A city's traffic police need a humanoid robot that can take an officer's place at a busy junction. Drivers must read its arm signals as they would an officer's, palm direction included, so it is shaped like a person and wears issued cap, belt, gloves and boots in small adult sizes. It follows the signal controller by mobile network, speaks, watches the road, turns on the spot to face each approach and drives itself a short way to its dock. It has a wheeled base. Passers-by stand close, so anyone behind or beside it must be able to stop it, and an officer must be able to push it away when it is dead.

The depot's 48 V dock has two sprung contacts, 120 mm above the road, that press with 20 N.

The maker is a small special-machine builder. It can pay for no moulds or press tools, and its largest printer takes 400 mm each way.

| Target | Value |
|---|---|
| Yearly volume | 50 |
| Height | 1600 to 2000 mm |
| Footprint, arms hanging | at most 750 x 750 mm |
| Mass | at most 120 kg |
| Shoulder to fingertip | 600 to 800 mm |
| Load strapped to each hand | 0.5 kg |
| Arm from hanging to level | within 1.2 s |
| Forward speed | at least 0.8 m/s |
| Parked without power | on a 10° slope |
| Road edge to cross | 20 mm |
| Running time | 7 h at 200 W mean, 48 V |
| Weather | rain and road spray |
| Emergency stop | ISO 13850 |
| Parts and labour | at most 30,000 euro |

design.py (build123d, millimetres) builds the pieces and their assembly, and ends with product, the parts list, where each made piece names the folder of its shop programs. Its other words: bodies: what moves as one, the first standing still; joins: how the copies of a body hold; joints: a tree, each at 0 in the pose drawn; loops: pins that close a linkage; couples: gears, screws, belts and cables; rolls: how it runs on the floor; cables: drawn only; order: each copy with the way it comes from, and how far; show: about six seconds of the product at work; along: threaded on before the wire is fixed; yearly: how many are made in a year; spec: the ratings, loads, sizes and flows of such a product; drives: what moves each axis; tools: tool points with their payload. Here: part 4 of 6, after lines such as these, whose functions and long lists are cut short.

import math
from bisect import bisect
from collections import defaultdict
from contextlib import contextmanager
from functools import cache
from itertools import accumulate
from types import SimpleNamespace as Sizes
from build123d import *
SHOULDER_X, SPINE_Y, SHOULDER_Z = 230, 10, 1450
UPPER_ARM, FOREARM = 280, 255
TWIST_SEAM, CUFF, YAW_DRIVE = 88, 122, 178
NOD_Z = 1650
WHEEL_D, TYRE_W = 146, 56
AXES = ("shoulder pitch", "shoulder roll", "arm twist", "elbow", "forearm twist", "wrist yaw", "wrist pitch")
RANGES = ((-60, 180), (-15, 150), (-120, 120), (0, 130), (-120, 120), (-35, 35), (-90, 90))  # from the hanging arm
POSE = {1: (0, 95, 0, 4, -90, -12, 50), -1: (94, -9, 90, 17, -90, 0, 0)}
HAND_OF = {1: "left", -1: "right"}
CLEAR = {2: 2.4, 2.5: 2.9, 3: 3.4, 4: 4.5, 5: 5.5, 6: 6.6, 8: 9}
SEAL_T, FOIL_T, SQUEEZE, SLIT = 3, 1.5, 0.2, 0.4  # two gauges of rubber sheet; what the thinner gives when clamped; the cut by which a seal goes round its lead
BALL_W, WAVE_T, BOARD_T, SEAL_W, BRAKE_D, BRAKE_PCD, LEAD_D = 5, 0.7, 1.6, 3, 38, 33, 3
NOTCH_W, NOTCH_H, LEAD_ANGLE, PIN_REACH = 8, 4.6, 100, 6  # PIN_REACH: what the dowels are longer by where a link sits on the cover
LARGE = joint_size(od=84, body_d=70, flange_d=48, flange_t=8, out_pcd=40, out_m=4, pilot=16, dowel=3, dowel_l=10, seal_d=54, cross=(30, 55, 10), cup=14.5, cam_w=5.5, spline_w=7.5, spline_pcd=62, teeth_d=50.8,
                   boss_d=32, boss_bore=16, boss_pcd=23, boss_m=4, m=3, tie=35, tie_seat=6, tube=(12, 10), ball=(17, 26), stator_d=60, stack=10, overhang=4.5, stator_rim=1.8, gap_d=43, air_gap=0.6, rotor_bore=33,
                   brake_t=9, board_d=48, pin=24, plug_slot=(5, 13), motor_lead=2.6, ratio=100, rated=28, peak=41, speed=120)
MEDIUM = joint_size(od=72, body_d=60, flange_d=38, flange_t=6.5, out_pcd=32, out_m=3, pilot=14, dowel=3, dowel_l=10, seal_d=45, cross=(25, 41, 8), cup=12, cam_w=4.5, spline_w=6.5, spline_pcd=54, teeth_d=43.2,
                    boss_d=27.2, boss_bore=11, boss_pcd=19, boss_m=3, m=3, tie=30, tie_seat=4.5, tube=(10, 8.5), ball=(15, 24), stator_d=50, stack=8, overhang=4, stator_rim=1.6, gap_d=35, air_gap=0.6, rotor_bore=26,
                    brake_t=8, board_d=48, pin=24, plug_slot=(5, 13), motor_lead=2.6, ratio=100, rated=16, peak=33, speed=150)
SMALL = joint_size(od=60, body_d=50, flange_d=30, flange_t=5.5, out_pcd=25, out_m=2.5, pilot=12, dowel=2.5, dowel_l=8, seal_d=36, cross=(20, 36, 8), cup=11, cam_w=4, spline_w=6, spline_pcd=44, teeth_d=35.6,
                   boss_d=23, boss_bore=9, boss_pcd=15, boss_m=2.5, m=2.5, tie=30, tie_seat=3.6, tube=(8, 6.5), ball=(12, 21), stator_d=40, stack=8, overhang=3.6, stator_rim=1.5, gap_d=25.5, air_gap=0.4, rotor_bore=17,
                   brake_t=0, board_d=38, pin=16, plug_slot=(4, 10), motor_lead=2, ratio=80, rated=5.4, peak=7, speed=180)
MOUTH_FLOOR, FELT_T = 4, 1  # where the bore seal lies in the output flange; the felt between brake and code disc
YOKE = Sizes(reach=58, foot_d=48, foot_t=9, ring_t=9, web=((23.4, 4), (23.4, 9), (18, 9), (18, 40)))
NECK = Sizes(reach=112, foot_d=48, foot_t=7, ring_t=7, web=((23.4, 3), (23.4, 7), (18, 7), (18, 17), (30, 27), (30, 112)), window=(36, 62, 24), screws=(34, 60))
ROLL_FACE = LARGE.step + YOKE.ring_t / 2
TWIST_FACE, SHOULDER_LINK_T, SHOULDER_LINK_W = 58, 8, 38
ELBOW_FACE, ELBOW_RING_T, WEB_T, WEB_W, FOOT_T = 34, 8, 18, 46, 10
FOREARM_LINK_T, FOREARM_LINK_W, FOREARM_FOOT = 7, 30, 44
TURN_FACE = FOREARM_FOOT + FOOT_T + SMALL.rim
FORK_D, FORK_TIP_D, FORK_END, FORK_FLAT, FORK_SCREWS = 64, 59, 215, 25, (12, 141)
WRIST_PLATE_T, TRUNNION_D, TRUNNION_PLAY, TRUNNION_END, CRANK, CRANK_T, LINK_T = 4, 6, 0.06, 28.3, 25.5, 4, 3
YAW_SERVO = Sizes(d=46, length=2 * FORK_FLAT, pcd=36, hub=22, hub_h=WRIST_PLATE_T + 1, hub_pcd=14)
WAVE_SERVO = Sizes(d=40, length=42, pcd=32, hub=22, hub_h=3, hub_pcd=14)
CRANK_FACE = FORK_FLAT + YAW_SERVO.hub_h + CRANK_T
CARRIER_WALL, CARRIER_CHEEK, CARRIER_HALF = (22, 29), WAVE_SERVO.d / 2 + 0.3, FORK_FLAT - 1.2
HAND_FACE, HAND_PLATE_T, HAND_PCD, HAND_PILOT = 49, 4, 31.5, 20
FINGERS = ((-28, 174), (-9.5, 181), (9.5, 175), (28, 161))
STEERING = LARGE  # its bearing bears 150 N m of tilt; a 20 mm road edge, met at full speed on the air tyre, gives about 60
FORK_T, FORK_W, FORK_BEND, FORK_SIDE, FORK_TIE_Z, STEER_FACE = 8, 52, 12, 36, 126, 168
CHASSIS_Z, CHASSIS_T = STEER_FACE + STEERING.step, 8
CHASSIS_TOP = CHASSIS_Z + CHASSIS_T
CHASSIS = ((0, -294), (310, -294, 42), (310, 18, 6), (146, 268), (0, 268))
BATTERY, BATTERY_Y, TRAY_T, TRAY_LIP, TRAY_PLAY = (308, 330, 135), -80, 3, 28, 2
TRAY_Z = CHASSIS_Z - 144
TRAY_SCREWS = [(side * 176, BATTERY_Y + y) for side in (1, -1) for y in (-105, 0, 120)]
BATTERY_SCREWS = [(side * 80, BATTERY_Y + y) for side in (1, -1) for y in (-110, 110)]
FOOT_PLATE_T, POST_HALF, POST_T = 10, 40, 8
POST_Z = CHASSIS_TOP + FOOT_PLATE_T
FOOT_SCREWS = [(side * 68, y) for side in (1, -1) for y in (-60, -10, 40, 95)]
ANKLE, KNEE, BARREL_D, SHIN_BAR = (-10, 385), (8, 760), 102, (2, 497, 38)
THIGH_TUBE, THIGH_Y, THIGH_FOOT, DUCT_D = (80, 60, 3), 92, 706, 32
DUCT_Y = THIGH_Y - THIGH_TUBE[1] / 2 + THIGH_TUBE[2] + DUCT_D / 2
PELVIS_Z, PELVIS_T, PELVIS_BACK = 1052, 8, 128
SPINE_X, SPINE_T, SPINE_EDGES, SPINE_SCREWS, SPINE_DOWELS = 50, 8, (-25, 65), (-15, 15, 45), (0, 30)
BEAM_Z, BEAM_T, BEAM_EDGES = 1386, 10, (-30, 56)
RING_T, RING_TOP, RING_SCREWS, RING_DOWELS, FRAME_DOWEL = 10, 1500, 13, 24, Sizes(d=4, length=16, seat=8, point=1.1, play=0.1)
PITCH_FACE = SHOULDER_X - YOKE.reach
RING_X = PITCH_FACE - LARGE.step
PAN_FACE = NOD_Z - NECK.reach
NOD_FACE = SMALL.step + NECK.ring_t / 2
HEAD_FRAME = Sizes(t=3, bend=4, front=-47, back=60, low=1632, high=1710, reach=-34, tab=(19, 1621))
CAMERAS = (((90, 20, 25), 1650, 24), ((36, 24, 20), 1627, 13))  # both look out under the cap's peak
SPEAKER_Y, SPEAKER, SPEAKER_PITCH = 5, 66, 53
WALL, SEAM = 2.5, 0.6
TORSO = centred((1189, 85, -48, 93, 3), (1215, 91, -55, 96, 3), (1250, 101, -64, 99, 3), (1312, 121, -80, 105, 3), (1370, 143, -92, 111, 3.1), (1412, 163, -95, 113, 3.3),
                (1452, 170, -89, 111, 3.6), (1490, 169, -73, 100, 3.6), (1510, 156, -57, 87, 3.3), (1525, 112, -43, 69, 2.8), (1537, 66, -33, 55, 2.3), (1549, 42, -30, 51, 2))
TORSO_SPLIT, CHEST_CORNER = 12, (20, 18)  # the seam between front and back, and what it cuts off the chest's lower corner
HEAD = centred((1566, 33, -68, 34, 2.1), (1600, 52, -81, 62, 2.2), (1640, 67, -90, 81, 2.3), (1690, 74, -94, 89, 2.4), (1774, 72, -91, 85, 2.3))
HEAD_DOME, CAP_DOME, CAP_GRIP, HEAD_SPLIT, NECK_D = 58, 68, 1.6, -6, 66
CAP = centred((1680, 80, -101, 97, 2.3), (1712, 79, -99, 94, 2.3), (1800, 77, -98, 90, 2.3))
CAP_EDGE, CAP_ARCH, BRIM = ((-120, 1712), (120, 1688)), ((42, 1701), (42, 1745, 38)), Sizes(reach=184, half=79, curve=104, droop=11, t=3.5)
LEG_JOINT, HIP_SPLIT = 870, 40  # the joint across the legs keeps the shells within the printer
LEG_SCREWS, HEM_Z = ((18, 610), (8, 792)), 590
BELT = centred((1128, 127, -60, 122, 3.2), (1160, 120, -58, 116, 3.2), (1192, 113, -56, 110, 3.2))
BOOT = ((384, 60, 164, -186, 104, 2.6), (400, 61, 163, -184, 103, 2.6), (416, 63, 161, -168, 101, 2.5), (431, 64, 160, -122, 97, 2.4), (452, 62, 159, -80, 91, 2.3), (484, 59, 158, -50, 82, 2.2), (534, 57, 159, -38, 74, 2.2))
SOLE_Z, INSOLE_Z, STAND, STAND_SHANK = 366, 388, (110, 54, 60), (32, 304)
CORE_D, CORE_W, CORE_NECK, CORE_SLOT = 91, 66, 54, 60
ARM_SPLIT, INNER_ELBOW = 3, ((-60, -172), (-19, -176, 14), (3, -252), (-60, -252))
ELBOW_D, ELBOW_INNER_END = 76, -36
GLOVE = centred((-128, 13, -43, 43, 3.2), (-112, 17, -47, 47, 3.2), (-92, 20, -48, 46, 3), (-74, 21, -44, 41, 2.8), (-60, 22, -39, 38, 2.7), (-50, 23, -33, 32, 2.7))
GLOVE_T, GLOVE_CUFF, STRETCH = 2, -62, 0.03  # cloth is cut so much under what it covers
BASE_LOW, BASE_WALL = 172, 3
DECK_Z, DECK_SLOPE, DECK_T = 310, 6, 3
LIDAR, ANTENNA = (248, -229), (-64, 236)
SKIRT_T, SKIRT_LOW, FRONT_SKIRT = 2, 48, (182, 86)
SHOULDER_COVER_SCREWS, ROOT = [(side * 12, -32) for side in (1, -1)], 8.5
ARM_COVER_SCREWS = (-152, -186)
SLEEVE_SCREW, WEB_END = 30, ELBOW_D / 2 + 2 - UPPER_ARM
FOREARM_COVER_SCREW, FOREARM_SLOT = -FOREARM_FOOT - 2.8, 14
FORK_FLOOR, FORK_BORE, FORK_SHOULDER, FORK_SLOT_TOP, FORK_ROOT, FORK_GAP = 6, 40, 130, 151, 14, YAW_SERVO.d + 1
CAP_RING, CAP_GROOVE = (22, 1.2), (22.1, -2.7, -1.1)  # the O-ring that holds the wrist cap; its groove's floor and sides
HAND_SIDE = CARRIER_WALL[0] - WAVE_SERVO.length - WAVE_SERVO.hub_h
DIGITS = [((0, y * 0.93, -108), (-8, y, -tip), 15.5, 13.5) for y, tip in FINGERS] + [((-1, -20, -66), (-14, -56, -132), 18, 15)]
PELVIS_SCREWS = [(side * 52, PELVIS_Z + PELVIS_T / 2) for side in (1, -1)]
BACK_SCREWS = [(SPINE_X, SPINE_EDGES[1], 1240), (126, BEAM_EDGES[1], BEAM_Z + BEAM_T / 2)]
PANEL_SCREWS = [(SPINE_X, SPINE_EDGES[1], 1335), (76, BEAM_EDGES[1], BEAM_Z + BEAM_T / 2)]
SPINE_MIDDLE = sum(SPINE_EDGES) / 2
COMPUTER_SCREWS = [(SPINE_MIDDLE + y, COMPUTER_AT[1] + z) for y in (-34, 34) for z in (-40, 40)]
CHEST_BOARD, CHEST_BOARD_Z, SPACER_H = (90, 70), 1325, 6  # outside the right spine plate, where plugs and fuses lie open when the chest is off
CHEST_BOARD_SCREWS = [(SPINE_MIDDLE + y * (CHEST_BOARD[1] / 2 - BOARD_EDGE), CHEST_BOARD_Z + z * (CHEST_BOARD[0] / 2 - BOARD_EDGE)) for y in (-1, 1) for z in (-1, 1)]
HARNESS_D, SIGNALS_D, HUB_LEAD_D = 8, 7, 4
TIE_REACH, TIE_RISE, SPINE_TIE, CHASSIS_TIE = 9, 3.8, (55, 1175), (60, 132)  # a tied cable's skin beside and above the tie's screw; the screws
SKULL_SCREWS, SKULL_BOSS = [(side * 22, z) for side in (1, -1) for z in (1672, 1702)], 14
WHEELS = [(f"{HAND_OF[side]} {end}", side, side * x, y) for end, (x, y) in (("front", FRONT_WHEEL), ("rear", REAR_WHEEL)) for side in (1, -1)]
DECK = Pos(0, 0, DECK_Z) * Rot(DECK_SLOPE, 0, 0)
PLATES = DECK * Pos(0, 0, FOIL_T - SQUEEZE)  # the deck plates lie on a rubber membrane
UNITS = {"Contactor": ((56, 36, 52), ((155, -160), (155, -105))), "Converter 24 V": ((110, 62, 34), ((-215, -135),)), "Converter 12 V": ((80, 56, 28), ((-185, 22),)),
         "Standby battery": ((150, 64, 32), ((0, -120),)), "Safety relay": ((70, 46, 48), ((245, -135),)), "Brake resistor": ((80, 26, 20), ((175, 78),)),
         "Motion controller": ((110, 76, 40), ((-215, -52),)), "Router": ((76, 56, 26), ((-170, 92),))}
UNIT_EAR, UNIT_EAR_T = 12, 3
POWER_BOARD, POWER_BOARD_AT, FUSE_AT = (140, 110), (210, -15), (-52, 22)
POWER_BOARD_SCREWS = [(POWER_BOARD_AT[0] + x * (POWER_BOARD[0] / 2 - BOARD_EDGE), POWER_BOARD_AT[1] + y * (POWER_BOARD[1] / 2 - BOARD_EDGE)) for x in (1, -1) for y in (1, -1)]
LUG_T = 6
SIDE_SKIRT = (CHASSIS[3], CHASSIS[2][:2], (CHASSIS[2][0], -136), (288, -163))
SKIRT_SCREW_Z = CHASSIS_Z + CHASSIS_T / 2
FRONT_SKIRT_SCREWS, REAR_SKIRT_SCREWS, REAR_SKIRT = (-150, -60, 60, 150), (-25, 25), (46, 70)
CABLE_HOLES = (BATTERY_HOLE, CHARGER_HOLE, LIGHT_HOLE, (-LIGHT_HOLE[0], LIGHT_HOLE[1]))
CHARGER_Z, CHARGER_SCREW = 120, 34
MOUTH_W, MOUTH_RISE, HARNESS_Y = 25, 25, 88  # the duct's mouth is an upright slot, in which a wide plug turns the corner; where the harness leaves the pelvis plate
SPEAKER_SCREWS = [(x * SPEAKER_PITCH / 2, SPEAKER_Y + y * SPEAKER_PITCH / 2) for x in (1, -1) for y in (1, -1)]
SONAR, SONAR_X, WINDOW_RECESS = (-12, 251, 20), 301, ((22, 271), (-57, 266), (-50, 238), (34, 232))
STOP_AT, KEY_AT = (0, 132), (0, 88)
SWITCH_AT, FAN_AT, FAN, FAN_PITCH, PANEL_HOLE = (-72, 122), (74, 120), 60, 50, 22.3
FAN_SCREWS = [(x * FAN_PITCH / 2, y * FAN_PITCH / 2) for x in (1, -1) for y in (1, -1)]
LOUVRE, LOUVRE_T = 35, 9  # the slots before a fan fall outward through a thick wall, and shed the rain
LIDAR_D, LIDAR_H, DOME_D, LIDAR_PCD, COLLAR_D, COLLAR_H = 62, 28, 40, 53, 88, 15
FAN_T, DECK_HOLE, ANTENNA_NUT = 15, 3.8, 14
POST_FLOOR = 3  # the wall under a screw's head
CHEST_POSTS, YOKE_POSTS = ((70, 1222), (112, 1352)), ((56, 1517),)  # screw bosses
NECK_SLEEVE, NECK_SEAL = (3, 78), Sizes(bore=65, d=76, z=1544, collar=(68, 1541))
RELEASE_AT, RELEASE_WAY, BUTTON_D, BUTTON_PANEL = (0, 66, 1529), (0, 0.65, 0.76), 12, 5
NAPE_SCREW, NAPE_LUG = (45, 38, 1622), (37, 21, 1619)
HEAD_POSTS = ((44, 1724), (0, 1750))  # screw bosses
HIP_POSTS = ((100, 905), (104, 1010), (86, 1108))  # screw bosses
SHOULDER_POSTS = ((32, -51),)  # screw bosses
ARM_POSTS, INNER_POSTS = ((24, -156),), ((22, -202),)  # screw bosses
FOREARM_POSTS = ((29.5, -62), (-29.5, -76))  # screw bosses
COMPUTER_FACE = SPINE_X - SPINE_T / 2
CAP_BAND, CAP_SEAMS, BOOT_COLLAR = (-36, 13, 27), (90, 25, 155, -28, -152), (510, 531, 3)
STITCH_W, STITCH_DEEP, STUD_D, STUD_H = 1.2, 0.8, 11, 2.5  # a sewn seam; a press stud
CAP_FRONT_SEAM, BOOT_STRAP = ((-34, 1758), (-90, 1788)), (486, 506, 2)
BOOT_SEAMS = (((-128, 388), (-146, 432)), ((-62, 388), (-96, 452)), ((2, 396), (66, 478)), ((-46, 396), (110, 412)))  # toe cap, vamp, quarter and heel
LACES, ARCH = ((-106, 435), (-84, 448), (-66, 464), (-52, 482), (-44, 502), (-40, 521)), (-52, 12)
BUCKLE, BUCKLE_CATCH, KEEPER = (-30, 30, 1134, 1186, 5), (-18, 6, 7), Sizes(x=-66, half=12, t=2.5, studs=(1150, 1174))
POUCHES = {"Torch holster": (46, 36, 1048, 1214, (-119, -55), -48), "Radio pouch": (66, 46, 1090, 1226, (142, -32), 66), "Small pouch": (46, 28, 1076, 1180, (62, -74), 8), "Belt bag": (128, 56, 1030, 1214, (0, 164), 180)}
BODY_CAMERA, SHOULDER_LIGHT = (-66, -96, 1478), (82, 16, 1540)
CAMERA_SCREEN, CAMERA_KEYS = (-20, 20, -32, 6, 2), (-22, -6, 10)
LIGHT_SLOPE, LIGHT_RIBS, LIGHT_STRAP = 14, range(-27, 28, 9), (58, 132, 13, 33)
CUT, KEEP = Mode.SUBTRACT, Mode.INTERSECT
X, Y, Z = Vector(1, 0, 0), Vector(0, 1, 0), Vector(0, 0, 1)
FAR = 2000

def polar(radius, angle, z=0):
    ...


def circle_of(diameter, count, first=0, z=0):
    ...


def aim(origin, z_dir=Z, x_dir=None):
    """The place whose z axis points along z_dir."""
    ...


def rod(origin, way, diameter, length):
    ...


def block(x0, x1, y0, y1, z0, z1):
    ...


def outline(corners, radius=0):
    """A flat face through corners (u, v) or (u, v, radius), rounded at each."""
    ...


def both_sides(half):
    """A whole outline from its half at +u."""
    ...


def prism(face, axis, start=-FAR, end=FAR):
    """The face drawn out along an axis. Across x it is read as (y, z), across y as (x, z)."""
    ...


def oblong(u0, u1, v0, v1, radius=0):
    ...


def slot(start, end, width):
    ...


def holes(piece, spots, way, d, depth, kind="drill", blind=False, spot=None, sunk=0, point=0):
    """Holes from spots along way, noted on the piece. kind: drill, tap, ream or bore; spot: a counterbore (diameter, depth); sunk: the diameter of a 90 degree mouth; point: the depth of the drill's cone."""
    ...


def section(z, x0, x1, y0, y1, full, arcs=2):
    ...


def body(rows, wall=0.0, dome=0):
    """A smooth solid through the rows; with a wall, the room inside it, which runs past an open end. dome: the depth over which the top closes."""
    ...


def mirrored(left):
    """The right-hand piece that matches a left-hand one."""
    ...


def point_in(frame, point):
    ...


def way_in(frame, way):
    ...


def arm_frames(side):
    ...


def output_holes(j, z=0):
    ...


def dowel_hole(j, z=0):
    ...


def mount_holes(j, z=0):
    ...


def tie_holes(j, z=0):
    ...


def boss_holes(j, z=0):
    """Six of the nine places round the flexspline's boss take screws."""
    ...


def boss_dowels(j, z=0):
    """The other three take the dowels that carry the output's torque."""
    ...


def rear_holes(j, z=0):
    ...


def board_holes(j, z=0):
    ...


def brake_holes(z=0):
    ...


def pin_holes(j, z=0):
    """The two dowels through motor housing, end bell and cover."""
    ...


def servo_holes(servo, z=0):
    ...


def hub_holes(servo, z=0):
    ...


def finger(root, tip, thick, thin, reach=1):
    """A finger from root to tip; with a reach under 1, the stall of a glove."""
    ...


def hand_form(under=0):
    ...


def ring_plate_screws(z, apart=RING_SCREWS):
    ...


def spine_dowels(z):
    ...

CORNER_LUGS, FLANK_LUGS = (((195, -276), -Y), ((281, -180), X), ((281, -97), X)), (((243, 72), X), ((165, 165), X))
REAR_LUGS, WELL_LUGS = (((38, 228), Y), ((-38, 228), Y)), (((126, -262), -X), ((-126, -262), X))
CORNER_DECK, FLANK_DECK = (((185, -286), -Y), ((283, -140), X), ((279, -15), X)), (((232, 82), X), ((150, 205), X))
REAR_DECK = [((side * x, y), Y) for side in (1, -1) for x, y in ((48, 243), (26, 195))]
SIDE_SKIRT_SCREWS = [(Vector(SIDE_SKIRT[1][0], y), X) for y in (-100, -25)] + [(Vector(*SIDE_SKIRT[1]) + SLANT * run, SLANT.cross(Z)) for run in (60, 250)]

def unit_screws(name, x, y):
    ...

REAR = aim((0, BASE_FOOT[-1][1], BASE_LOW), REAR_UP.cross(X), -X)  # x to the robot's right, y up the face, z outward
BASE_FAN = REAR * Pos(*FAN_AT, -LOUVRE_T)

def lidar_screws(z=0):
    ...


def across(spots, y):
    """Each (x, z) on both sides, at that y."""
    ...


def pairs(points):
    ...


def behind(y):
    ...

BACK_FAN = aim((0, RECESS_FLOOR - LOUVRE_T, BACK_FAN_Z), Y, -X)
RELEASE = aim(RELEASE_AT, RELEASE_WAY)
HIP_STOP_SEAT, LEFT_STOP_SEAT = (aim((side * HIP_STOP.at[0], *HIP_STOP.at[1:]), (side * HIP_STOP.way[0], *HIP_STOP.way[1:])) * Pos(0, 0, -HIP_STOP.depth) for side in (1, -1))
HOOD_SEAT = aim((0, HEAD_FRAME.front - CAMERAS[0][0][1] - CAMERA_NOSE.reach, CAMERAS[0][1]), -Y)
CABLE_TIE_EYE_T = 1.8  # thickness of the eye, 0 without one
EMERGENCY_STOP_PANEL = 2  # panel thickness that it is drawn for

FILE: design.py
# ---------------------------------------------------------------- Uniform
def stitches(line, rows, dome=0):
    """The groove of a seam that is straight when seen from the side."""
    return prism(slot(*line, STITCH_W), "x", -100, 100).cut(body(rows, STITCH_DEEP, dome))


def stud(at):
    """A press stud's domed cap, which stands on that place."""
    return at * Solid.revolve(Plane.XZ * outline([(0, -2), (STUD_D / 2, -2), (STUD_D / 2, STUD_H, STUD_H - 0.5), (0, STUD_H)]), 360, Axis.Z)

@cache
def make_cap():
    b, edge = BRIM, CAP_EDGE
    with BuildPart() as piece:
        add(body(CAP, 0, CAP_DOME))
        seams = [Rot(0, 0, angle) * block(4, 150, -STITCH_W / 2, STITCH_W / 2, CAP[0][0], FAR) for angle in CAP_SEAMS]
        add([seam.cut(body(CAP, STITCH_DEEP, CAP_DOME)) for seam in seams], mode=CUT)
        add(stitches(CAP_FRONT_SEAM, CAP, CAP_DOME), mode=CUT)
        band = outline([*((y, z + CAP_BAND[1]) for y, z in edge), *((y, z + CAP_BAND[2]) for y, z in edge[::-1])])
        add(body(CAP, -1, CAP_DOME) & prism(band, "x") & behind(CAP_BAND[0]))
        add(prism(outline([*edge, (edge[1][0], 1600), (edge[0][0], 1600)]), "x"), mode=CUT)
        arch = Pos(0, CAP[1][3], CAP[1][0]) * Rot(b.droop, 0, 0) * rod((0, 70, -b.curve), -Y, 2 * (b.curve + b.t), 190).cut(rod((0, 70, -b.curve), -Y, 2 * b.curve, 190))
        add(arch & prism(outline(both_sides([(b.half, -b.reach, 62), (b.half, -48)])), "z", CAP[0][0] - 30, CAP[-1][0]))
        add(body(HEAD, CAP_GRIP, HEAD_DOME), mode=CUT)
        add(prism(outline(both_sides(CAP_ARCH)), "y", 0), mode=CUT)  # the opening over the strap
    return piece.part


@cache
def make_boot():
    """About its own middle line."""
    rows = tuple((z, (x0 - x1) / 2, (x1 - x0) / 2, *rest) for z, x0, x1, *rest in BOOT)
    z, x0, x1, y0, y1, full = rows[0]
    with BuildPart() as piece:
        add(body(rows))
        for line in BOOT_SEAMS:
            add(stitches(line, rows), mode=CUT)
        for *span, t in (BOOT_COLLAR, BOOT_STRAP):
            add(body(rows, -t) & block(-FAR, FAR, -FAR, FAR, *span))
        add(Solid.extrude(Face(section(SOLE_Z, x0 - 1.5, x1 + 1.5, y0 - 2, y1 + 2, full)), Z * (z - SOLE_Z + 1)))
        add(block(-FAR, FAR, *ARCH, SOLE_Z - 1, SOLE_Z + 8), mode=CUT)  # the arch before the heel
        add([block(-19, 19, y - 3, y + 7, z - 6, z + 2) for y, z in LACES])
        add(Solid.extrude(Face(section(INSOLE_Z, -46, 46, -29, 65, 2.1)), Z * 200), mode=CUT)
        holes(piece, [(0, STAND[1], SOLE_Z)], Z, CLEAR[6], INSOLE_Z - SOLE_Z)
    return piece.part


@cache
def make_belt():
    with BuildPart() as piece:
        add(body(BELT))
        add(prism(oblong(*BUCKLE), "y", -66, -50))
        start, end, deep = BUCKLE_CATCH  # the windows of its two catches, and the joint of its halves
        add([prism(oblong(start, end, z - deep, z + deep, 3), "y", -67, -62) for z in BUCKLE[2:4]], mode=CUT)
        add(block(end + 8, end + 8 + STITCH_W, -67, -64, *BUCKLE[2:4]), mode=CUT)
        k = KEEPER
        add(body(BELT, -k.t) & block(k.x - k.half, k.x + k.half, -FAR, 0, BELT[0][0] + 1, BELT[-1][0] - 1))
        add([stud(aim(*body(BELT, -k.t).find_intersection_points(Axis((k.x, -FAR, z), Y))[0])) for z in k.studs])
        add(body(BELT, 3.6), mode=CUT)
    return piece.part


@cache
def make_pouch(name):
    w, depth, foot, top, place, turn = POUCHES[name]
    at, flap = Pos(*place) * Rot(0, 0, turn), top - (top - foot) * 0.38
    with BuildPart() as piece:
        add(at * prism(oblong(-w / 2, w / 2, foot, top - 2, 12), "y", -depth / 2, depth / 2))
        fillet(piece.faces().sort_by(Axis(at.position, way_in(at, Y)))[0].edges(), 7)
        add(at * prism(outline([(-depth / 2 - 2.5, flap), (0, flap), (0, top - 8), (depth / 2 - 1, top - 8), (depth / 2 - 1, top), (-depth / 2 - 2.5, top, 10)]), "x", 8 - w / 2, w / 2 - 8))
        add(stud(at * aim((0, -depth / 2 - 2.5, flap + STUD_D), -Y)))
        add(at * block(-12, 12, 0, depth / 2 + 26, BELT[0][0] + 6, BELT[-1][0] - 8))  # belt loop
        if name == "Radio pouch":
            add(at * finger((14, 4, top - 10), (14, 4, top + 58), 11, 8))
        add(body(BELT), mode=CUT)
    return piece.part


@cache
def make_glove(side):
    if side < 0:
        return mirrored(make_glove(1))
    with BuildPart() as piece:
        add(body(GLOVE) & block(-FAR, FAR, -FAR, FAR, -FAR, GLOVE_CUFF))
        add([finger(root, tip, thick + 2 * GLOVE_T, thin + 2 * GLOVE_T, 0.72 if root[2] < -100 else 0.8) for root, tip, thick, thin in DIGITS])
        add(hand_form(STRETCH), mode=CUT)
    return piece.part


@cache
def make_glove_cuff():
    with BuildPart() as piece:
        add(body(GLOVE) & block(-FAR, FAR, -FAR, FAR, GLOVE_CUFF, 0))
        add(body(GLOVE, GLOVE_T), mode=CUT)
    return piece.part


@cache
def make_knuckle_guard(side):
    if side < 0:
        return mirrored(make_knuckle_guard(1))
    with BuildPart() as piece:
        add([prism(slot((y - 2, -112), (y + 2, -112), 18), "x", 0, 30) for y, _ in FINGERS])
        add(body(GLOVE, -GLOVE_T), mode=KEEP)
        add(body(GLOVE), mode=CUT)
    return piece.part


@cache
def make_body_camera():
    with BuildPart() as piece:
        add(prism(oblong(-27, 27, -40, 40, 7), "y", -24, 0))
        add([rod((0, -24, 22), -Y, 18, 4), block(-14, 14, 0, 40, -14, 16)])
        add(prism(oblong(*CAMERA_SCREEN), "y", -25, -23.2), mode=CUT)
        add([prism(slot((-12, z - 2), (-12, z + 2), 7), "x", -28.2, 28.2) for z in CAMERA_KEYS])
        add(Pos(*BODY_CAMERA).inverse() * body(TORSO, -0.1), mode=CUT)
    return piece.part


@cache
def make_shoulder_light():
    """A ribbed lens that slopes with the shoulder, on the strap that holds it."""
    slope, here = Rot(0, LIGHT_SLOPE, 0), Pos(*SHOULDER_LIGHT).inverse()
    with BuildPart() as piece:
        add(slope * prism(oblong(-12, 12, 0, 17, 6), "x", -38, 38))
        fillet([edge for end in (0, -1) for edge in piece.faces().sort_by(Axis((0, 0, 0), way_in(slope, X)))[end].edges()], 4)
        add([slope * prism(oblong(-13, 13, -1, 18, 7).cut(oblong(-11.2, 11.2, 0.8, 16.2, 5.2)).face(), "x", x - 0.75, x + 0.75) for x in LIGHT_RIBS], mode=CUT)
        add(slope * block(-14, 14, -2, 9, -9, 2))
        add(here * (body(TORSO, -3) & prism(oblong(*LIGHT_STRAP, 6), "z", SHOULDER_Z + 50, FAR)))
        add(here * body(TORSO, -0.1), mode=CUT)
    return piece.part


# ================================================================ Layout: where each copy lies, what it moves with, and when it goes in
# Every machine screw in a tapped hole goes in with medium threadlocker; "glue" on a round seat is retaining compound, which lets go when warmed.
places, bodies, modules = defaultdict(list), defaultdict(list, base=[]), {}
joins, joints, couples, loops, drives, order = [], [], [], [], [], []
HERE = Location()
LENGTHS = (5, 6, 8, 10, 12, 14, 16, 18, 20, 22, 25, 28, 30, 35, 40)


def xyz(vector):
    return [round(c, 4) + 0.0 for c in Vector(vector)]


def put(name, at=HERE, on_body="base"):
    places[name].append(at)
    bodies[on_body].append(copy := f"{name}-{len(places[name])}")
    return copy


def fit(steps, copies, way, travel=150):
    steps.append({"put": copies, "from": xyz(Vector(way).normalized()), "travel": travel})
    return copies


def place(steps, name, at=HERE, on_body="base", way=Z, travel=150):
    """One copy, brought in from a way that is given in its own coordinates."""
    return fit(steps, [put(name, at, on_body)], way_in(at, way), travel)[0]


def group(name, steps, into, way=None, travel=200, path=None):
    """What is built aside in steps, and brought in as one."""
    into.append({"group": name, "steps": steps})
    fit(into, [f"@{name}"], way, travel) if way else into.append({"put": [f"@{name}"], "path": [xyz(move) for move in path]})


def screws(steps, name, frame, seats, way, on_body="base", travel=60):
    """Screws whose heads bear at seats and face way, both in the frame's coordinates."""
    return fit(steps, [put(name, frame * aim(seat, way), on_body) for seat in seats], way_in(frame, way), travel)


def cap_screw(m, most):
    """The longest stock screw that the hole takes."""
    return f"Cap screw M{m}x{max(n for n in LENGTHS if n <= most)}"


def join(how, first, *others):
    joins.extend([first, other, how] for other in others)


def hinge(name, on_body, moves, at, axis, span=None):
    joints.append({"name": name, "type": "hinge", "on": on_body, "moves": moves, "at": xyz(at), "axis": xyz(axis), **({"range": list(span)} if span else {})})


def joint_module(name, j, at, out_x, case, output, axis, span, speed=None, flipped=False, carries=False, liner="Cable liner"):
    """A joint and its drive, still open. at: the housing's place; out_x: the way its output is clocked; flipped: the housing is the part that moves; carries: a link sits on its cover."""
    steps, motor, spindle, out, rotor, back = [], [], [], aim(at.position, way_in(at, Z), out_x), f"{name} rotor", way_in(at, Z)
    part = lambda into, piece, on_body, way=Z: place(into, f"{piece} {j.od}", out if on_body == output else at, on_body, way, 110)

    def pair(into, first, second, z, bodies_of, way):
        return fit(into, [put(f"{piece} {j.od}", at * Pos(0, 0, z), b) for piece, b in zip((first, second), bodies_of)], way, 110)

    # The gear unit
    gear_housing = part(steps, "Gear housing", case)
    _, inner_ring = pair(steps, "Crossed roller outer ring", "Crossed roller inner ring", j.cross_front, (case, output), -back)
    join("glue", flange := part(steps, "Output flange", output, -Z), inner_ring)
    part(steps, "Ring nut", output)
    join("press", place(steps, f"Dowel {j.dowel}", out * Pos(dowel_hole(j, -j.dowel - 1)[0]), output, -Z, 30), flange)
    join("press", flange, *fit(steps, [put(f"Dowel {j.dowel}", out * Pos(spot), output) for spot in boss_dowels(j, j.washer_back - j.dowel_l)], back, 40))
    join("press", part(steps, "Seal cap", case, -Z), part(steps, "Lip seal", case, -Z))
    part(steps, "Circular spline", case)
    flexspline, tube = part(steps, "Flexspline", output), part(steps, "Cable tube", output)
    join("glue", tube, part(steps, liner, output, -Z))
    screws(steps, f"Cap screw M{j.boss_m}x10", out, boss_holes(j, j.washer_back), Z, output, 90)
    # The motor is built aside: the bearings, sealed on both sides, go on the bare shaft by their inner rings, and the cam is bonded against its shoulder in plain sight
    shaft, magnets = part(spindle, "Rotor shaft", rotor), part(spindle, "Rotor", rotor)
    spindle.append({"put": [put(f"Inner seal {j.od}", at, rotor)], "in_place": "opened"})  # folded, and let spring into its groove
    front, rear = (pair(spindle, "Ball bearing outer ring", "Ball bearing inner ring", z, (case, rotor), way) for z, way in ((j.step, -back), (j.rear_ball, back)))
    join("press", shaft, front[1], rear[1])
    housing, stator = part(motor, "Motor housing", case), part(motor, "Stator", case)
    group(f"{name} rotor on its bearings", spindle, motor, back, 80)
    pins = fit(motor, [put(f"Dowel {j.dowel}x{j.pin + PIN_REACH * carries}", at * Pos(spot), case) for spot in pin_holes(j, j.pin_foot)], back, 40)
    join("glue", housing, stator, front[0], *pins)
    cam = part(motor, "Wave generator", rotor, -Z)
    part(motor, "Wave washer", case)
    join("glue", rear[0], part(motor, "End bell", case))  # it sets under the wave washer's preload
    group(f"{name} motor", motor, steps, back, 110)  # the cam goes into the flexspline while the rotor is turned by hand
    screws(steps, f"Cap screw M{j.m}x{j.tie}", at, tie_holes(j, j.tie_seat), -Z, case)
    if j.brake_t:
        magnet_body, friction_disc = pair(steps, "Brake body", "Brake disc", 0, (case, rotor), back)
        join("glue", shaft, friction_disc)
        screws(steps, "Cap screw M2x8", at, brake_holes(j.brake_front + 5), Z, case, 40)
        join("glue", magnet_body, part(steps, "Dust felt", case))
    join("glue", shaft, cam, magnets, part(steps, "Motor encoder ring", rotor))
    join("glue", tube, part(steps, "Output encoder ring", output))
    place(steps, f"Drive board {j.board_d}", at * Pos(0, 0, j.board_z), case, Z, 40)
    screws(steps, "Cap screw M2x6", at, board_holes(j, j.bell_end), Z, case, 30)
    hinge(name, *((output, case) if flipped else (case, output)), at.position, axis, span)
    hinge(rotor, case, rotor, at.position, axis)
    couples.append({"follows": rotor, "drive": name, "ratio": j.ratio if flipped else -j.ratio, "between": [cam, flexspline], "unit": True})
    drives.append({"joint": name, "by": [stator, magnets], "rated": j.rated, "peak": j.peak, "speed": speed or j.speed, "brake": bool(j.brake_t)})
    modules[name] = Sizes(j=j, at=at, out=out, case=case, output=output, steps=steps, back=back, housing=gear_housing, flange=flange)
    return modules[name]


def seal_bore(m, name, abreast=None):
    """When the leads are threaded: the slit seal goes round them and into the output flange, bedded in silicone. abreast: the way in which two leads lie side by side."""
    at = aim(point_in(m.at, (0, 0, MOUTH_FLOOR)), -m.back, abreast or way_in(m.out, X))
    join("press", place(m.steps, name, at, m.output, Z, 20), m.flange)


def close_cover(m, steps, link=None, cover="Joint cover"):
    """When the leads are threaded and plugged: their seal, the cover, a link if one sits there (name, place, way), and four screws through them all."""
    j, foot = m.j, FOOT_T if link else 0
    seal = place(steps, "Single lead seal" if j is SMALL else "Twin lead seal", m.at * aim((j.hat_d / 2 - SEAL_T, 0, j.lead_z), X, Y), m.case, Y, 20)
    join("glue", seal, place(steps, f"{cover} {j.od}", m.at, m.case, Z, 40))  # bedded in silicone
    if link:
        place(steps, link[0], link[1], m.case, link[2])
    screws(steps, cap_screw(2.5, j.rim - j.case_end + foot + 7), m.at, rear_holes(j, j.rim + foot), Z, m.case, 50)


def grommet(m, steps):
    place(steps, "Grommet", m.at * Pos(0, 0, m.j.length), m.case, Z, 30)


def tied(at, d):
    """Where a cable passes the tie whose screw stands at that place; it runs along the place's y."""
    return at * Pos(TIE_REACH + d / 2, 0, TIE_RISE + d / 2)


def tie(steps, at, d, on_body="base"):
    place(steps, f"Cable tie {d}", tied(at, d) * aim((0, 0, 0), X, Z), on_body, X, 20)
    screws(steps, "Cap screw M4x8", at, [(0, 0, CABLE_TIE_EYE_T)], Z, on_body, 20)


def dowels(seats, way, holders):
    """The frame's dowels, driven in through the plate that they locate."""
    pins = fit(order, [put("Dowel 4x16", aim(Vector(seat) - way * FRAME_DOWEL.seat, way)) for seat in seats], way, 30)
    for k, holder in enumerate(holders):
        join("press", holder, *pins[2 * k:2 * k + 2])


def stop_button(steps, at, panel):
    fit(steps, [put("Stop button", at), put("Stop button head", at)], way_in(at, Z))
    place(steps, "Stop button ring", at * Pos(0, 0, EMERGENCY_STOP_PANEL - panel), way=-Z, travel=50)
    place(steps, "Stop button contacts", at, way=-Z, travel=40)


def screw_to_ring(m, steps, thickness):
    screws(steps, cap_screw(m.j.m, thickness + 7), m.at, mount_holes(m.j, m.j.step + thickness), Z, m.case, 70)


def screw_to_output(m, steps, grip):
    screws(steps, cap_screw(m.j.out_m, grip + m.j.flange_t), m.out, output_holes(m.j, -grip), -Z, m.output, 30)


def cover_screws(steps, frame, seats, way, on_body="base", name="Tapping screw 2.9x13", travel=160):
    screws(steps, name, frame, [Vector(s) + Vector(way) * POST_FLOOR for s in seats], way, on_body, travel)


# ---------------------------------------------------------------- Chassis
place(order, "Chassis plate")
fit(order, [put("Plate grommet", Pos(*at, CHASSIS_TOP)) for at in CABLE_HOLES], Z, 30)
LOW_TIE, HIGH_TIE = aim((*CHASSIS_TIE, CHASSIS_TOP), Z, -Y), aim((-COMPUTER_FACE, *SPINE_TIE), X, -Y)
tie(order, LOW_TIE, HARNESS_D)
for name, side, x, y in WHEELS:
    fork, wheel, at = f"{name} fork", f"{name} wheel", Pos(x, y) * Rot(0, 0, 90 - 90 * side)
    m = joint_module(f"{name} steering", STEERING, aim((x, y, STEER_FACE), Z, -X * side), way_in(at, Y), "base", fork, Z, (-100, 100), speed=90)
    seal_bore(m, "Bore seal")
    place(m.steps, "Wheel fork", at, fork, -Z)
    screw_to_output(m, m.steps, FORK_T)
    hub = at * aim((0, 0, WHEEL_D / 2), X, Z)
    motor = fit(m.steps, [put("Hub motor axle", hub, fork), put("Hub motor rotor", hub, wheel), put("Hub motor tyre", hub, wheel)], way_in(hub, Z))
    place(m.steps, "Axle nut", hub * aim((0, 0, -FORK_SIDE - FORK_T), -Z), fork, Z, 40)
    m.tie = at * aim((-FORK_SIDE - FORK_T, 0, FORK_TIE_Z), -X, Y)
    tie(m.steps, m.tie, HUB_LEAD_D, fork)
    close_cover(m, m.steps)
    hinge(wheel, fork, wheel, hub.position, X)
    drives.append({"joint": wheel, "by": motor[:2], "rated": 6, "peak": 15, "speed": 720, "brake": True})
    group(f"{name} wheel module", m.steps, order, -Z, 100)
    screw_to_ring(m, order, CHASSIS_T)
    m.fork, m.tyre = at, motor[2]

place(order, "Battery tray", way=-Z, travel=210)
screws(order, "Cap screw M5x10", HERE, [(x, y, CHASSIS_Z - TRAY_T) for x, y in TRAY_SCREWS], -Z, travel=220)
place(order, "Battery", way=-Y, travel=420)
screws(order, "Cap screw M5x10", Pos(0, 0, TRAY_Z), BATTERY_SCREWS, -Z, travel=30)

fit(order, [put(name, Pos(x, y, CHASSIS_TOP)) for name, (_, spots) in UNITS.items() for x, y in spots], Z)
screws(order, "Cap screw M4x10", Pos(0, 0, CHASSIS_TOP + UNIT_EAR_T), [s for name, (_, spots) in UNITS.items() for x, y in spots for s in unit_screws(name, x, y)], Z)
fit(order, [put("Spacer", Pos(x, y, CHASSIS_TOP)) for x, y in POWER_BOARD_SCREWS], Z)
POWER_BOARD_PLACE = Pos(*POWER_BOARD_AT, CHASSIS_TOP + SPACER_H)
place(order, "Power board", POWER_BOARD_PLACE)
screws(order, "Cap screw M3x14", Pos(0, 0, CHASSIS_TOP + SPACER_H + BOARD_T), POWER_BOARD_SCREWS, Z)

LIGHT_Z = BASE_LOW - 6
skirt = place(order, "Front skirt", way=-Y)
screws(order, "Button screw M4x8", HERE, [(x, CHASSIS[0][1] - SKIRT_T, SKIRT_SCREW_Z) for x in FRONT_SKIRT_SCREWS], -Y)
join("glue", place(order, "Front light strip", aim((0, CHASSIS[0][1] - SKIRT_T, LIGHT_Z), -Y, X)), skirt)
for side in (1, -1):
    skirt = place(order, f"Side skirt {HAND_OF[side]}", way=X * side)
    for at, out in SIDE_SKIRT_SCREWS:
        seat = at + out * SKIRT_T
        screws(order, "Button screw M4x8", HERE, [(side * seat.X, seat.Y, SKIRT_SCREW_Z)], (side * out.X, out.Y, 0))
    join("glue", place(order, "Side light strip", aim((side * (SIDE_SKIRT[1][0] + SKIRT_T), -60, LIGHT_Z), X * side, Y)), skirt)
rear = []
place(rear, "Rear skirt", way=Y)
place(rear, "Charging contacts", aim((0, CHASSIS[-1][1] + SKIRT_T, CHARGER_Z), Y, X))
screws(rear, "Button screw M4x8", HERE, [(side * CHARGER_SCREW, CHASSIS[-1][1], CHARGER_Z) for side in (1, -1)], -Y)
group("rear skirt with its contacts", rear, order, Y)
screws(order, "Button screw M4x8", HERE, [(x, CHASSIS[-1][1] + SKIRT_T, SKIRT_SCREW_Z) for x in REAR_SKIRT_SCREWS], Y)

# ---------------------------------------------------------------- Post and torso frame
post = []
foot = place(post, "Foot plate")
sides = [place(post, "Post side", Pos(-POST_HALF - POST_T / 2, 0, 0))]
between = [place(post, name, aim((-POST_HALF, y, z), X)) for name, (y, z) in (("Post barrel", ANKLE), ("Post barrel", KNEE), ("Shin bar", SHIN_BAR[:2]))]
duct = place(post, "Cable duct", Pos(0, DUCT_Y), way=X)
thigh = place(post, "Thigh tube", Pos(0, THIGH_Y, THIGH_FOOT))
sides.append(place(post, "Post side", Pos(POST_HALF + POST_T / 2, 0, 0), way=X))
for side in sides:
    join("weld", side, foot, thigh, *between)
join("weld", foot, duct)
join("weld", thigh, place(post, "Pelvis plate"))
group("welded post", post, order, Z)
screws(order, "Cap screw M8x18", Pos(0, 0, POST_Z), FOOT_SCREWS, Z)

order.append({"put": [put("Edge strip", Pos(0, DUCT_Y))], "in_place": "opened"})
place(order, "Pelvis grommet", Pos(0, HARNESS_Y, PELVIS_Z + PELVIS_T), travel=30)
place(order, "Speaker", Pos(0, SPEAKER_Y, PELVIS_Z + PELVIS_T))
screws(order, "Cap screw M3x8", Pos(0, 0, PELVIS_Z + PELVIS_T + 2), SPEAKER_SCREWS, Z)
right_spine = place(order, "Spine plate", Pos(-SPINE_X, 0, 0))
tie(order, HIGH_TIE, HARNESS_D)
spines = (place(order, "Spine plate", Pos(SPINE_X, 0, 0)), right_spine)
dowels(spine_dowels(PELVIS_Z + PELVIS_T), -Z, spines)
screws(order, "Cap screw M5x18", HERE, pairs([(SPINE_X, y, PELVIS_Z) for y in SPINE_SCREWS]), -Z)
place(order, "Computer")
screws(order, "Cap screw M4x14", HERE, [(COMPUTER_FACE + SPINE_T, y, z) for y, z in COMPUTER_SCREWS], X)
CHEST_BOARD_PLACE = aim((-COMPUTER_FACE - SPINE_T - SPACER_H, SPINE_MIDDLE, CHEST_BOARD_Z), -X, Z)
fit(order, [put("Spacer", aim((-COMPUTER_FACE - SPINE_T, y, z), -X)) for y, z in CHEST_BOARD_SCREWS], -X)
place(order, "Chest board", CHEST_BOARD_PLACE)
screws(order, "Cap screw M3x14", HERE, [(CHEST_BOARD_PLACE.position.X - BOARD_T, y, z) for y, z in CHEST_BOARD_SCREWS], -X)
place(order, "Shoulder beam")
dowels(spine_dowels(BEAM_Z), Z, spines)
screws(order, "Cap screw M5x20", HERE, pairs([(SPINE_X, y, BEAM_Z + BEAM_T) for y in SPINE_SCREWS]), Z)


# ---------------------------------------------------------------- Arms
class Arm:
    """One arm's frames and bodies. Places are given for the left arm; the right one takes their mirror image."""
    LINKS = ("shoulder yoke", "shoulder", "upper arm", "forearm", "wrist fork", "wrist carrier", "hand")

    def __init__(self, side):
        self.side, self.hand, self.frames = side, HAND_OF[side], arm_frames(side)
        self.links = [f"{self.hand} {link}" for link in self.LINKS]
        self.names = [f"{self.hand} {axis}" for axis in AXES]
        self.spans = [(low - now, high - now) for (low, high), now in zip(RANGES, POSE[side])]
        self.axes = [way_in(frame, way) for frame, way in zip(self.frames, (-X, -Y * side, -Z * side, -X, -Z * side, -X, -Y * side))]

    def flip(self, vector):
        v = Vector(vector)
        return Vector(self.side * v.X, v.Y, v.Z)

    def at(self, k, origin=(0, 0, 0), z_dir=Z, x_dir=X):
        return self.frames[k] * aim(self.flip(origin), self.flip(z_dir), self.flip(x_dir))

    def way(self, k, way):
        return way_in(self.frames[k], self.flip(way))

    def point(self, k, point):
        return point_in(self.frames[k], self.flip(point))

    def module(self, k, j, at, out_x, flipped=False, carries=False):
        ends = (self.links[k - 1] if k else "base", self.links[k])
        return joint_module(self.names[k], j, at, out_x, *(ends[::-1] if flipped else ends), self.axes[k], self.spans[k], flipped=flipped, carries=carries)


ARMS = [Arm(1), Arm(-1)]
for a in ARMS:
    a.yoke = a.at(0, (-YOKE.reach, 0, 0), X, -Z * a.side)
    m = a.module(0, LARGE, aim((a.side * PITCH_FACE, SPINE_Y, SHOULDER_Z), -X * a.side, -Z), way_in(a.yoke, X))
    seal_bore(m, "Twin bore seal 84", a.way(0, Z))
    m.steps.append({"put": [tape := put("Socket tape", m.at)], "in_place": "wound"})
    join("glue", m.housing, tape)
    close_cover(m, m.steps)
    a.ring = place(m.steps, "Shoulder ring", aim((a.side * RING_X, SPINE_Y, SHOULDER_Z), -X * a.side, Z))
    screw_to_ring(m, m.steps, RING_T)
    group(f"{a.hand} shoulder drive", m.steps, order, Z)
dowels(ring_plate_screws(BEAM_Z + BEAM_T, RING_DOWELS), -Z, [a.ring for a in ARMS])
screws(order, "Cap screw M5x20", HERE, ring_plate_screws(BEAM_Z), -Z)

# ---------------------------------------------------------------- Neck and head
NECK_PLACE = aim((0, SPINE_Y, PAN_FACE), Z, -Y)
m = joint_module("neck pan", SMALL, aim(NECK_PLACE.position, -Z, Y), -Y, "base", "neck", Z, (-90, 90), speed=90, liner="Neck liner")
close_cover(m, m.steps)
grommet(m, m.steps)
place(m.steps, "Neck plate", way=-Z)
screw_to_ring(m, m.steps, PAN_FACE - SMALL.step - RING_TOP)
group("neck drive", m.steps, order, Z)
screws(order, "Sunk screw M4x16", HERE, ring_plate_screws(PAN_FACE - SMALL.step), Z)
place(order, "Neck bracket", NECK_PLACE, "neck")
screw_to_output(m, order, NECK.foot_t)
place(order, "Neck sleeve", NECK_PLACE * Rot(0, 0, 180), "neck")
screws(order, "Sunk screw M3x8", NECK_PLACE, [(-NECK_D / 2, 0, z) for z in NECK.screws], -X, "neck")
place(order, "Neck seal", Pos(0, SPINE_Y, NECK_SEAL.z))
m = joint_module("neck tilt", SMALL, aim((NOD_FACE, SPINE_Y, NOD_Z), -X, -Z), Z, "neck", "head", X, (-25, 25), speed=60, liner="Neck liner")
group("head drive", m.steps, order, X)
screw_to_ring(m, order, NECK.ring_t)
close_cover(m, order)
grommet(m, order)
place(order, "Head frame", HERE, "head", X)
screw_to_output(m, order, HEAD_FRAME.t)
cameras = []
for name, (_, z, x) in zip(("Depth camera", "Colour camera"), CAMERAS):
    cameras.append(place(order, name, Pos(0, HEAD_FRAME.front, z), "head", -Y))
    screws(order, "Cap screw M3x8", HERE, across([(x, z)], HEAD_FRAME.front - 5), -Y, "head")
join("glue", cameras[0], place(order, "Lens hood", HOOD_SEAT, "head", Z, 30))


def build_wrist(a, steps):
    """What the fork carries: yaw drive with its crank and link, and the carrier with the drive that swings the hand."""
    fork, carrier, hand, crank, link = *a.links[4:], f"{a.hand} wrist crank", f"{a.hand} wrist link"
    yaw = Rot(-POSE[a.side][5], 0, 0)
    swung = a.frames[4] * Pos(0, 0, -YAW_DRIVE) * yaw
    on_crank = lambda x: swung * aim(a.flip((x, 0, 0)), a.flip(-X), Y)
    motor = fit(steps, [put("Yaw drive case", a.at(4, (-FORK_FLAT, 0, -YAW_DRIVE), -X, Z), fork), put("Yaw drive output", on_crank(-FORK_FLAT), crank)], a.way(4, -Z))
    holder, front = a.at(5, z_dir=Z * a.side), (0, CARRIER_WALL[0] - WAVE_SERVO.length, 0)
    place(steps, "Wrist carrier", holder, carrier, -Z * a.side)
    wave = fit(steps, [put("Hand drive case", a.at(5, front, -Y, Z), carrier), put("Hand drive output", a.at(6, front, -Y, -Z), hand)], a.way(5, -Y))
    screws(steps, "Cap screw M3x8", a.at(5, (0, CARRIER_WALL[1] - 3.2, 0), Y, X), servo_holes(WAVE_SERVO), Z, carrier)
    for way in (-1, 1):
        at = a.at(4, (way * FORK_FLAT, 0, -YAW_DRIVE), X * way, -Z)
        bush = place(steps, "Wrist bush", at * aim((FOREARM - YAW_DRIVE, 0, 0), -Z), fork, -Z, 60)
        join("press", plate := place(steps, "Wrist plate", at, fork, Z, 60), bush)
        screws(steps, "Sunk screw M3x8", at, servo_holes(YAW_SERVO, WRIST_PLATE_T) + [(FORK_SCREWS[1] - YAW_DRIVE, y * FORK_SCREWS[0], WRIST_PLATE_T) for y in (1, -1)], Z, fork)
    cap, at = [], at * Pos(0, 0, WRIST_PLATE_T)
    lid = place(cap, "Wrist cap", at, fork)
    join("press", place(cap, "Cap O-ring", at * Pos(0, 0, sum(CAP_GROOVE[1:]) / 2), fork, -Z, 20), lid, plate)
    group(f"{a.hand} wrist cap with its ring", cap, steps, way_in(at, Z), 60)
    at = on_crank(CRANK_T - CRANK_FACE)
    place(steps, "Wrist crank", at, crank, Z, 60)
    screws(steps, "Sunk screw M3x8", at, hub_holes(YAW_SERVO, CRANK_T), Z, crank)
    pins, out = (point_in(at, (CRANK, 0, CRANK_T)), a.point(5, (-CRANK_FACE, CRANK, 0))), a.way(4, -X)
    bushed, eyes = [], [pin + out * 0.2 for pin in pins]
    guard = place(bushed, "Wrist link", aim((eyes[0] + eyes[1]) / 2, out, a.way(4, Y)), link)
    join("press", guard, *fit(bushed, [put("Link bush", aim(eye, out), link) for eye in eyes], out, 20))
    group(f"{a.hand} wrist link with its bushes", bushed, steps, out, 60)
    fit(steps, [put("Shoulder screw", aim(pin, out), b) for pin, b in zip(pins, (crank, carrier))], out, 40)
    hinge(a.names[5], fork, crank, swung.position, a.axes[5], a.spans[5])
    hinge(f"{a.hand} link pin", crank, link, pins[0], a.axes[5])
    hinge(f"{a.hand} carrier trunnion", fork, carrier, a.frames[5].position, a.axes[5])
    loops.append({"between": [link, carrier], "at": xyz(pins[1]), "axis": xyz(a.axes[5])})
    hinge(a.names[6], carrier, hand, a.frames[6].position, a.axes[6], a.spans[6])
    drives.extend({"joint": name, "by": by, "rated": 3, "peak": 6, "speed": 180} for name, by in zip(a.names[5:], (motor, wave)))

for a in ARMS:
    yoke, shoulder, upper, forearm, fork, carrier, hand = a.links
    place(order, "Shoulder yoke", a.yoke, yoke)
    screw_to_output(modules[a.names[0]], order, YOKE.foot_t)
    roll = a.module(1, LARGE, a.at(0, (0, ROLL_FACE, 0), -Y, -X), a.way(1, -Z))
    seal_bore(roll, "Twin bore seal 84", a.way(1, X))
    group(f"{a.hand} roll drive", roll.steps, order, a.way(0, Y), 120)
    screw_to_ring(roll, order, YOKE.ring_t)
    close_cover(roll, order)
    for half in (a.yoke, a.yoke * Rot(0, 0, 180)):
        place(order, "Barrel half", half, yoke, X, 80)
        screws(order, "Sunk screw M3x10", half, [(CORE_D / 2, 0, YOKE.reach)], X, yoke)

    twist = a.module(2, MEDIUM, a.at(2, (0, 0, -TWIST_FACE), -Z, -X), a.way(1, Y), flipped=True, carries=True)
    seal_bore(twist, "Twin bore seal 72", a.way(1, X))
    place(twist.steps, "Shoulder link", a.frames[1], shoulder)
    screw_to_output(twist, twist.steps, SHOULDER_LINK_T)
    group(f"{a.hand} twist drive", twist.steps, order, a.way(1, Y), 120)
    screw_to_output(roll, order, SHOULDER_LINK_T - 4.2)
    close_cover(twist, order, ("Upper arm link", a.at(2), -Z))
    elbow = a.module(3, MEDIUM, a.at(2, (ELBOW_FACE, 0, -UPPER_ARM), -X, Z), a.way(3, -Z))
    seal_bore(elbow, "Single bore seal 72")
    group(f"{a.hand} elbow drive", elbow.steps, order, a.way(2, X), 120)
    screw_to_ring(elbow, order, ELBOW_RING_T)
    sleeve = a.at(2, (0, 0, -UPPER_ARM), X, Z)
    place(order, "Elbow sleeve", sleeve, upper, Z, 100)
    for angle in (SLEEVE_SCREW, -SLEEVE_SCREW):
        screws(order, "Sunk screw M3x6", sleeve, [polar(ELBOW_D / 2, angle, ELBOW_FACE - MEDIUM.step - ELBOW_RING_T / 2)], polar(1, angle), upper)

    turn = a.module(4, SMALL, a.at(3, (0, 0, -TURN_FACE), Z, X), a.way(4, X), carries=True)
    seal_bore(turn, "Single bore seal 60")
    close_cover(turn, turn.steps, ("Forearm link", a.at(3), Z), "Closed joint cover")
    place(turn.steps, "Wrist fork", a.at(4), fork, -Z)
    screws(turn.steps, "Cap screw M2.5x10", turn.out, output_holes(SMALL, -FORK_FLOOR), -Z, fork, 120)
    build_wrist(a, turn.steps)
    group(f"{a.hand} forearm frame", turn.steps, order, a.way(3, X), 120)
    screw_to_output(elbow, order, FOREARM_LINK_T - 3.2)
    close_cover(elbow, order)
    palm = []
    place(palm, "Hand bracket", a.frames[6], hand)
    a.form = place(palm, f"Hand {a.hand}", a.frames[6], hand, -Z)
    screws(palm, "Tapping screw 2.9x13", a.frames[6], circle_of(HAND_PCD, 4, 45, HAND_PLATE_T - HAND_FACE), Z, hand, 90)
    group(f"{a.hand} hand on its bracket", palm, order, a.way(6, -Y), 100)
    screws(order, "Sunk screw M3x8", a.frames[6] * aim((0, HAND_SIDE - HAND_PLATE_T, 0), -Y, -Z), hub_holes(WAVE_SERVO), Z, hand)

# ---------------------------------------------------------------- Covers of the figure
for side, hand in HAND_OF.items():
    stand = Pos(side * STAND[0], STAND[1], CHASSIS_TOP)
    place(order, "Stud M8x20", stand * Pos(0, 0, 20 - CHASSIS_T))
    place(order, "Boot stand", stand)
    place(order, "Boot", Pos(side * STAND[0], 0, 0), way=X * side, travel=260)
    place(order, "Washer M6", Pos(side * STAND[0], STAND[1], INSOLE_Z), travel=200)
    screws(order, "Cap screw M6x35", HERE, [(side * STAND[0], STAND[1], INSOLE_Z + 1.6)], Z, travel=200)
    order.append({"put": [put(f"Leg {hand}")], "path": [[0, 0, 40], [side * 200, 0, 0]]})
    screws(order, "Cap screw M5x16", HERE, [(side * (POST_HALF + POST_T + 8), y, z) for y, z in LEG_SCREWS], X * side, travel=140)
hips = []
place(hips, "Hip back", way=Y)
for seat in (HIP_STOP_SEAT, LEFT_STOP_SEAT):
    stop_button(hips, seat, WALL)
group("hip shell with its stop buttons", hips, order, Y)
cover_screws(order, HERE, [(x, PELVIS_BACK, z) for x, z in PELVIS_SCREWS], Y, name="Cap screw M4x10")
place(order, "Hip front", way=-Y, travel=200)
cover_screws(order, HERE, across(HIP_POSTS, HIP_SPLIT), Y)
torso = []
back = place(torso, "Torso back", way=Y)
join("glue", back, *(place(torso, f"Seam tape {hand}", way=Z + X * side, travel=30) for side, hand in HAND_OF.items()))
place(torso, "Fan", BACK_FAN, way=-Z, travel=60)
screws(torso, "Tapping screw 2.9x22", BACK_FAN * Pos(0, 0, -FAN_T), FAN_SCREWS, -Z)
place(torso, "Release button", RELEASE, travel=30)
place(torso, "Panel nut M12", RELEASE * aim((0, 0, -BUTTON_PANEL), -Z), travel=20)
group("torso back with fan and button", torso, order, Y)
cover_screws(order, HERE, pairs(BACK_SCREWS), Y, name="Cap screw M4x10")
chest, collar = place(order, "Chest", way=-Y), place(order, "Yoke cover", way=-Y)
cover_screws(order, HERE, across(CHEST_POSTS + YOKE_POSTS, TORSO_SPLIT), Y)
place(order, "Back panel", way=Y)
cover_screws(order, HERE, pairs(PANEL_SCREWS), Y, name="Cap screw M4x10")
join("glue", chest, *(place(order, f"Number plate {hand}", way=-Y, travel=60) for hand in HAND_OF.values()))
# Body camera and shoulder light clip into bonded holders and lift out to be charged; each is drawn as one with its holder
join("glue", collar, place(order, "Body camera", Pos(BODY_CAMERA), way=-Y, travel=80))
join("glue", back, place(order, "Shoulder light", Pos(SHOULDER_LIGHT), travel=60))
skull = place(order, "Skull", HERE, "head", Y)
cover_screws(order, HERE, [(x, HEAD_FRAME.back, z) for x, z in SKULL_SCREWS], Y, "head", "Cap screw M4x6")
face = place(order, "Face frame", HERE, "head", -Y)
cover_screws(order, HERE, across(HEAD_POSTS, HEAD_SPLIT), Y, "head")
join("glue", face, place(order, "Visor", HERE, "head", -Y))
place(order, "Nape cover", HERE, "head", Y)
for side in (1, -1):
    cover_screws(order, HERE, [(side * NAPE_SCREW[0], *NAPE_SCREW[1:])], X * side, "head", "Tapping screw 2.9x9.5", 30)
join("glue", skull, *(place(order, f"Ear inset {hand}", HERE, "head", X * side) for side, hand in HAND_OF.items()))
for a in ARMS:
    (_, shoulder, upper, forearm, _, _, hand), (_, cap, arm, lower, _, _, wrist) = a.links, a.frames
    place(order, f"Shoulder back {a.hand}", cap, shoulder, Y, 90)
    cover_screws(order, cap, [(x, ROLL_FACE + SHOULDER_LINK_T, z) for x, z in SHOULDER_COVER_SCREWS], Y, shoulder, "Cap screw M3x10", 40)
    place(order, f"Shoulder front {a.hand}", cap, shoulder, -Y, 90)
    cover_screws(order, cap, across(SHOULDER_POSTS, 0), Y, shoulder, travel=80)
    place(order, "Arm back", arm, upper, Y, 70)
    cover_screws(order, arm, [(0, WEB_W / 2, z) for z in ARM_COVER_SCREWS], Y, upper, "Cap screw M3x8", 40)
    order.append({"put": [put("Arm front", arm, upper)], "path": [xyz(way_in(arm, move)) for move in ((0, -20, 0), (0, -45, -42))]})
    place(order, "Inner elbow cover", arm, upper, -Y, 70)
    cover_screws(order, arm, across(ARM_POSTS + INNER_POSTS, ARM_SPLIT), Y, upper, travel=60)
    place(order, f"Forearm inner {a.hand}", lower, forearm, a.flip(-X), 80)
    cover_screws(order, lower, [a.flip((-SMALL.body_d / 2, 0, FOREARM_COVER_SCREW))], a.flip(-X), forearm, "Cap screw M3x8", 40)
    place(order, f"Forearm outer {a.hand}", lower, forearm, a.flip(X), 80)
    cover_screws(order, lower, [(0, y, z) for y, z in FOREARM_POSTS], a.flip(-X), forearm, travel=60)
    glove = [put(f"Glove {a.hand}", wrist, hand), put("Glove cuff", wrist, hand), put(f"Knuckle guard {a.hand}", wrist, hand)]
    order.append({"put": glove, "in_place": "opened"})  # pulled on over the fingers and closed by its cuff
order.append({"put": [put("Belt")], "in_place": "opened"})
for name, (*_, turn) in POUCHES.items():
    place(order, name, way=polar(1, turn - 90))  # its loop shuts round the belt with a press stud
join("rests", place(order, "Cap", HERE, "head"), skull, face)  # it also grips: its band is drawn tight by the strap behind

# ---------------------------------------------------------------- Covers of the base: last on and first off
LUG_SEAT, DECK_TOP = Pos(0, 0, CHASSIS_TOP + LUG_T), PLATES * Pos(0, 0, DECK_T)
place(order, "Well", way=-Y, travel=420)
screws(order, "Cap screw M4x12", LUG_SEAT, [at for at, _ in WELL_LUGS], Z, travel=120)
for side, hand in HAND_OF.items():
    place(order, f"Flank cover {hand}", way=X * side, travel=260)
    corner = []
    join("glue", place(corner, f"Corner cover {hand}"), window := place(corner, f"Side window {hand}", way=X * side))
    join("glue", window, place(corner, "Ultrasonic sensor", aim((side * SONAR_X, *SONAR[:2]), X * side)))
    group(f"{hand} corner with its window", corner, order, path=[X * side * 12, (side * 180, -180, 0)])
    screws(order, "Cap screw M4x12", LUG_SEAT, [(side * x, y) for (x, y), _ in CORNER_LUGS + FLANK_LUGS], Z, travel=140)
panel = []
place(panel, "Rear cover", way=Y)
stop_button(panel, REAR * Pos(*STOP_AT), BASE_WALL)
for name, at in (("Main switch", SWITCH_AT), ("Key switch", KEY_AT)):
    place(panel, name, REAR * Pos(*at))
    place(panel, "Panel nut M22", REAR * aim((*at, -BASE_WALL), -Z), travel=80)
place(panel, "Key switch contacts", REAR * Pos(*KEY_AT), way=-Z, travel=40)
place(panel, "Fan", BASE_FAN, way=-Z, travel=80)
screws(panel, "Button screw M4x30", BASE_FAN * Pos(0, 0, LOUVRE_T), FAN_SCREWS, Z)
screws(panel, "Lock nut M4", BASE_FAN * Pos(0, 0, -FAN_T), FAN_SCREWS, -Z, travel=20)
group("rear panel", panel, order, Y)
screws(order, "Cap screw M4x12", LUG_SEAT, [at for at, _ in REAR_LUGS], Z, travel=140)
order.append({"put": [put("Deck membrane", DECK * Pos(0, 0, -SQUEEZE / 2))], "in_place": "opened"})
deck = []
place(deck, "Middle deck", PLATES)
place(deck, "Antenna", DECK_TOP * Pos(*ANTENNA))
place(deck, "Panel nut M12", PLATES * aim(ANTENNA, -Z))
group("middle deck with its antenna", deck, order, path=[Z * 12, way_in(DECK, (0, 400, 0))])
screws(order, "Tapping screw 2.9x13", DECK_TOP, [at for at, _ in REAR_DECK], Z)
for side, hand in HAND_OF.items():
    deck, at = [], PLATES * Pos(side * LIDAR[0], LIDAR[1])
    place(deck, "Side deck", PLATES if side > 0 else DECK_TOP * Rot(0, 180, 0))
    fit(deck, [put("Laser scanner", at), put("Scanner dome", at)], way_in(at, -Z))
    place(deck, "Scanner collar", at * Pos(0, 0, DECK_T))
    screws(deck, "Cap screw M3x16", at, lidar_screws(DECK_T + 7), Z)
    group(f"{hand} deck with its scanner", deck, order, path=[Z * (LIDAR_H + 2), X * side * 300])
    screws(order, "Tapping screw 2.9x13", DECK_TOP, [(side * x, y) for (x, y), _ in CORNER_DECK + FLANK_DECK], Z)
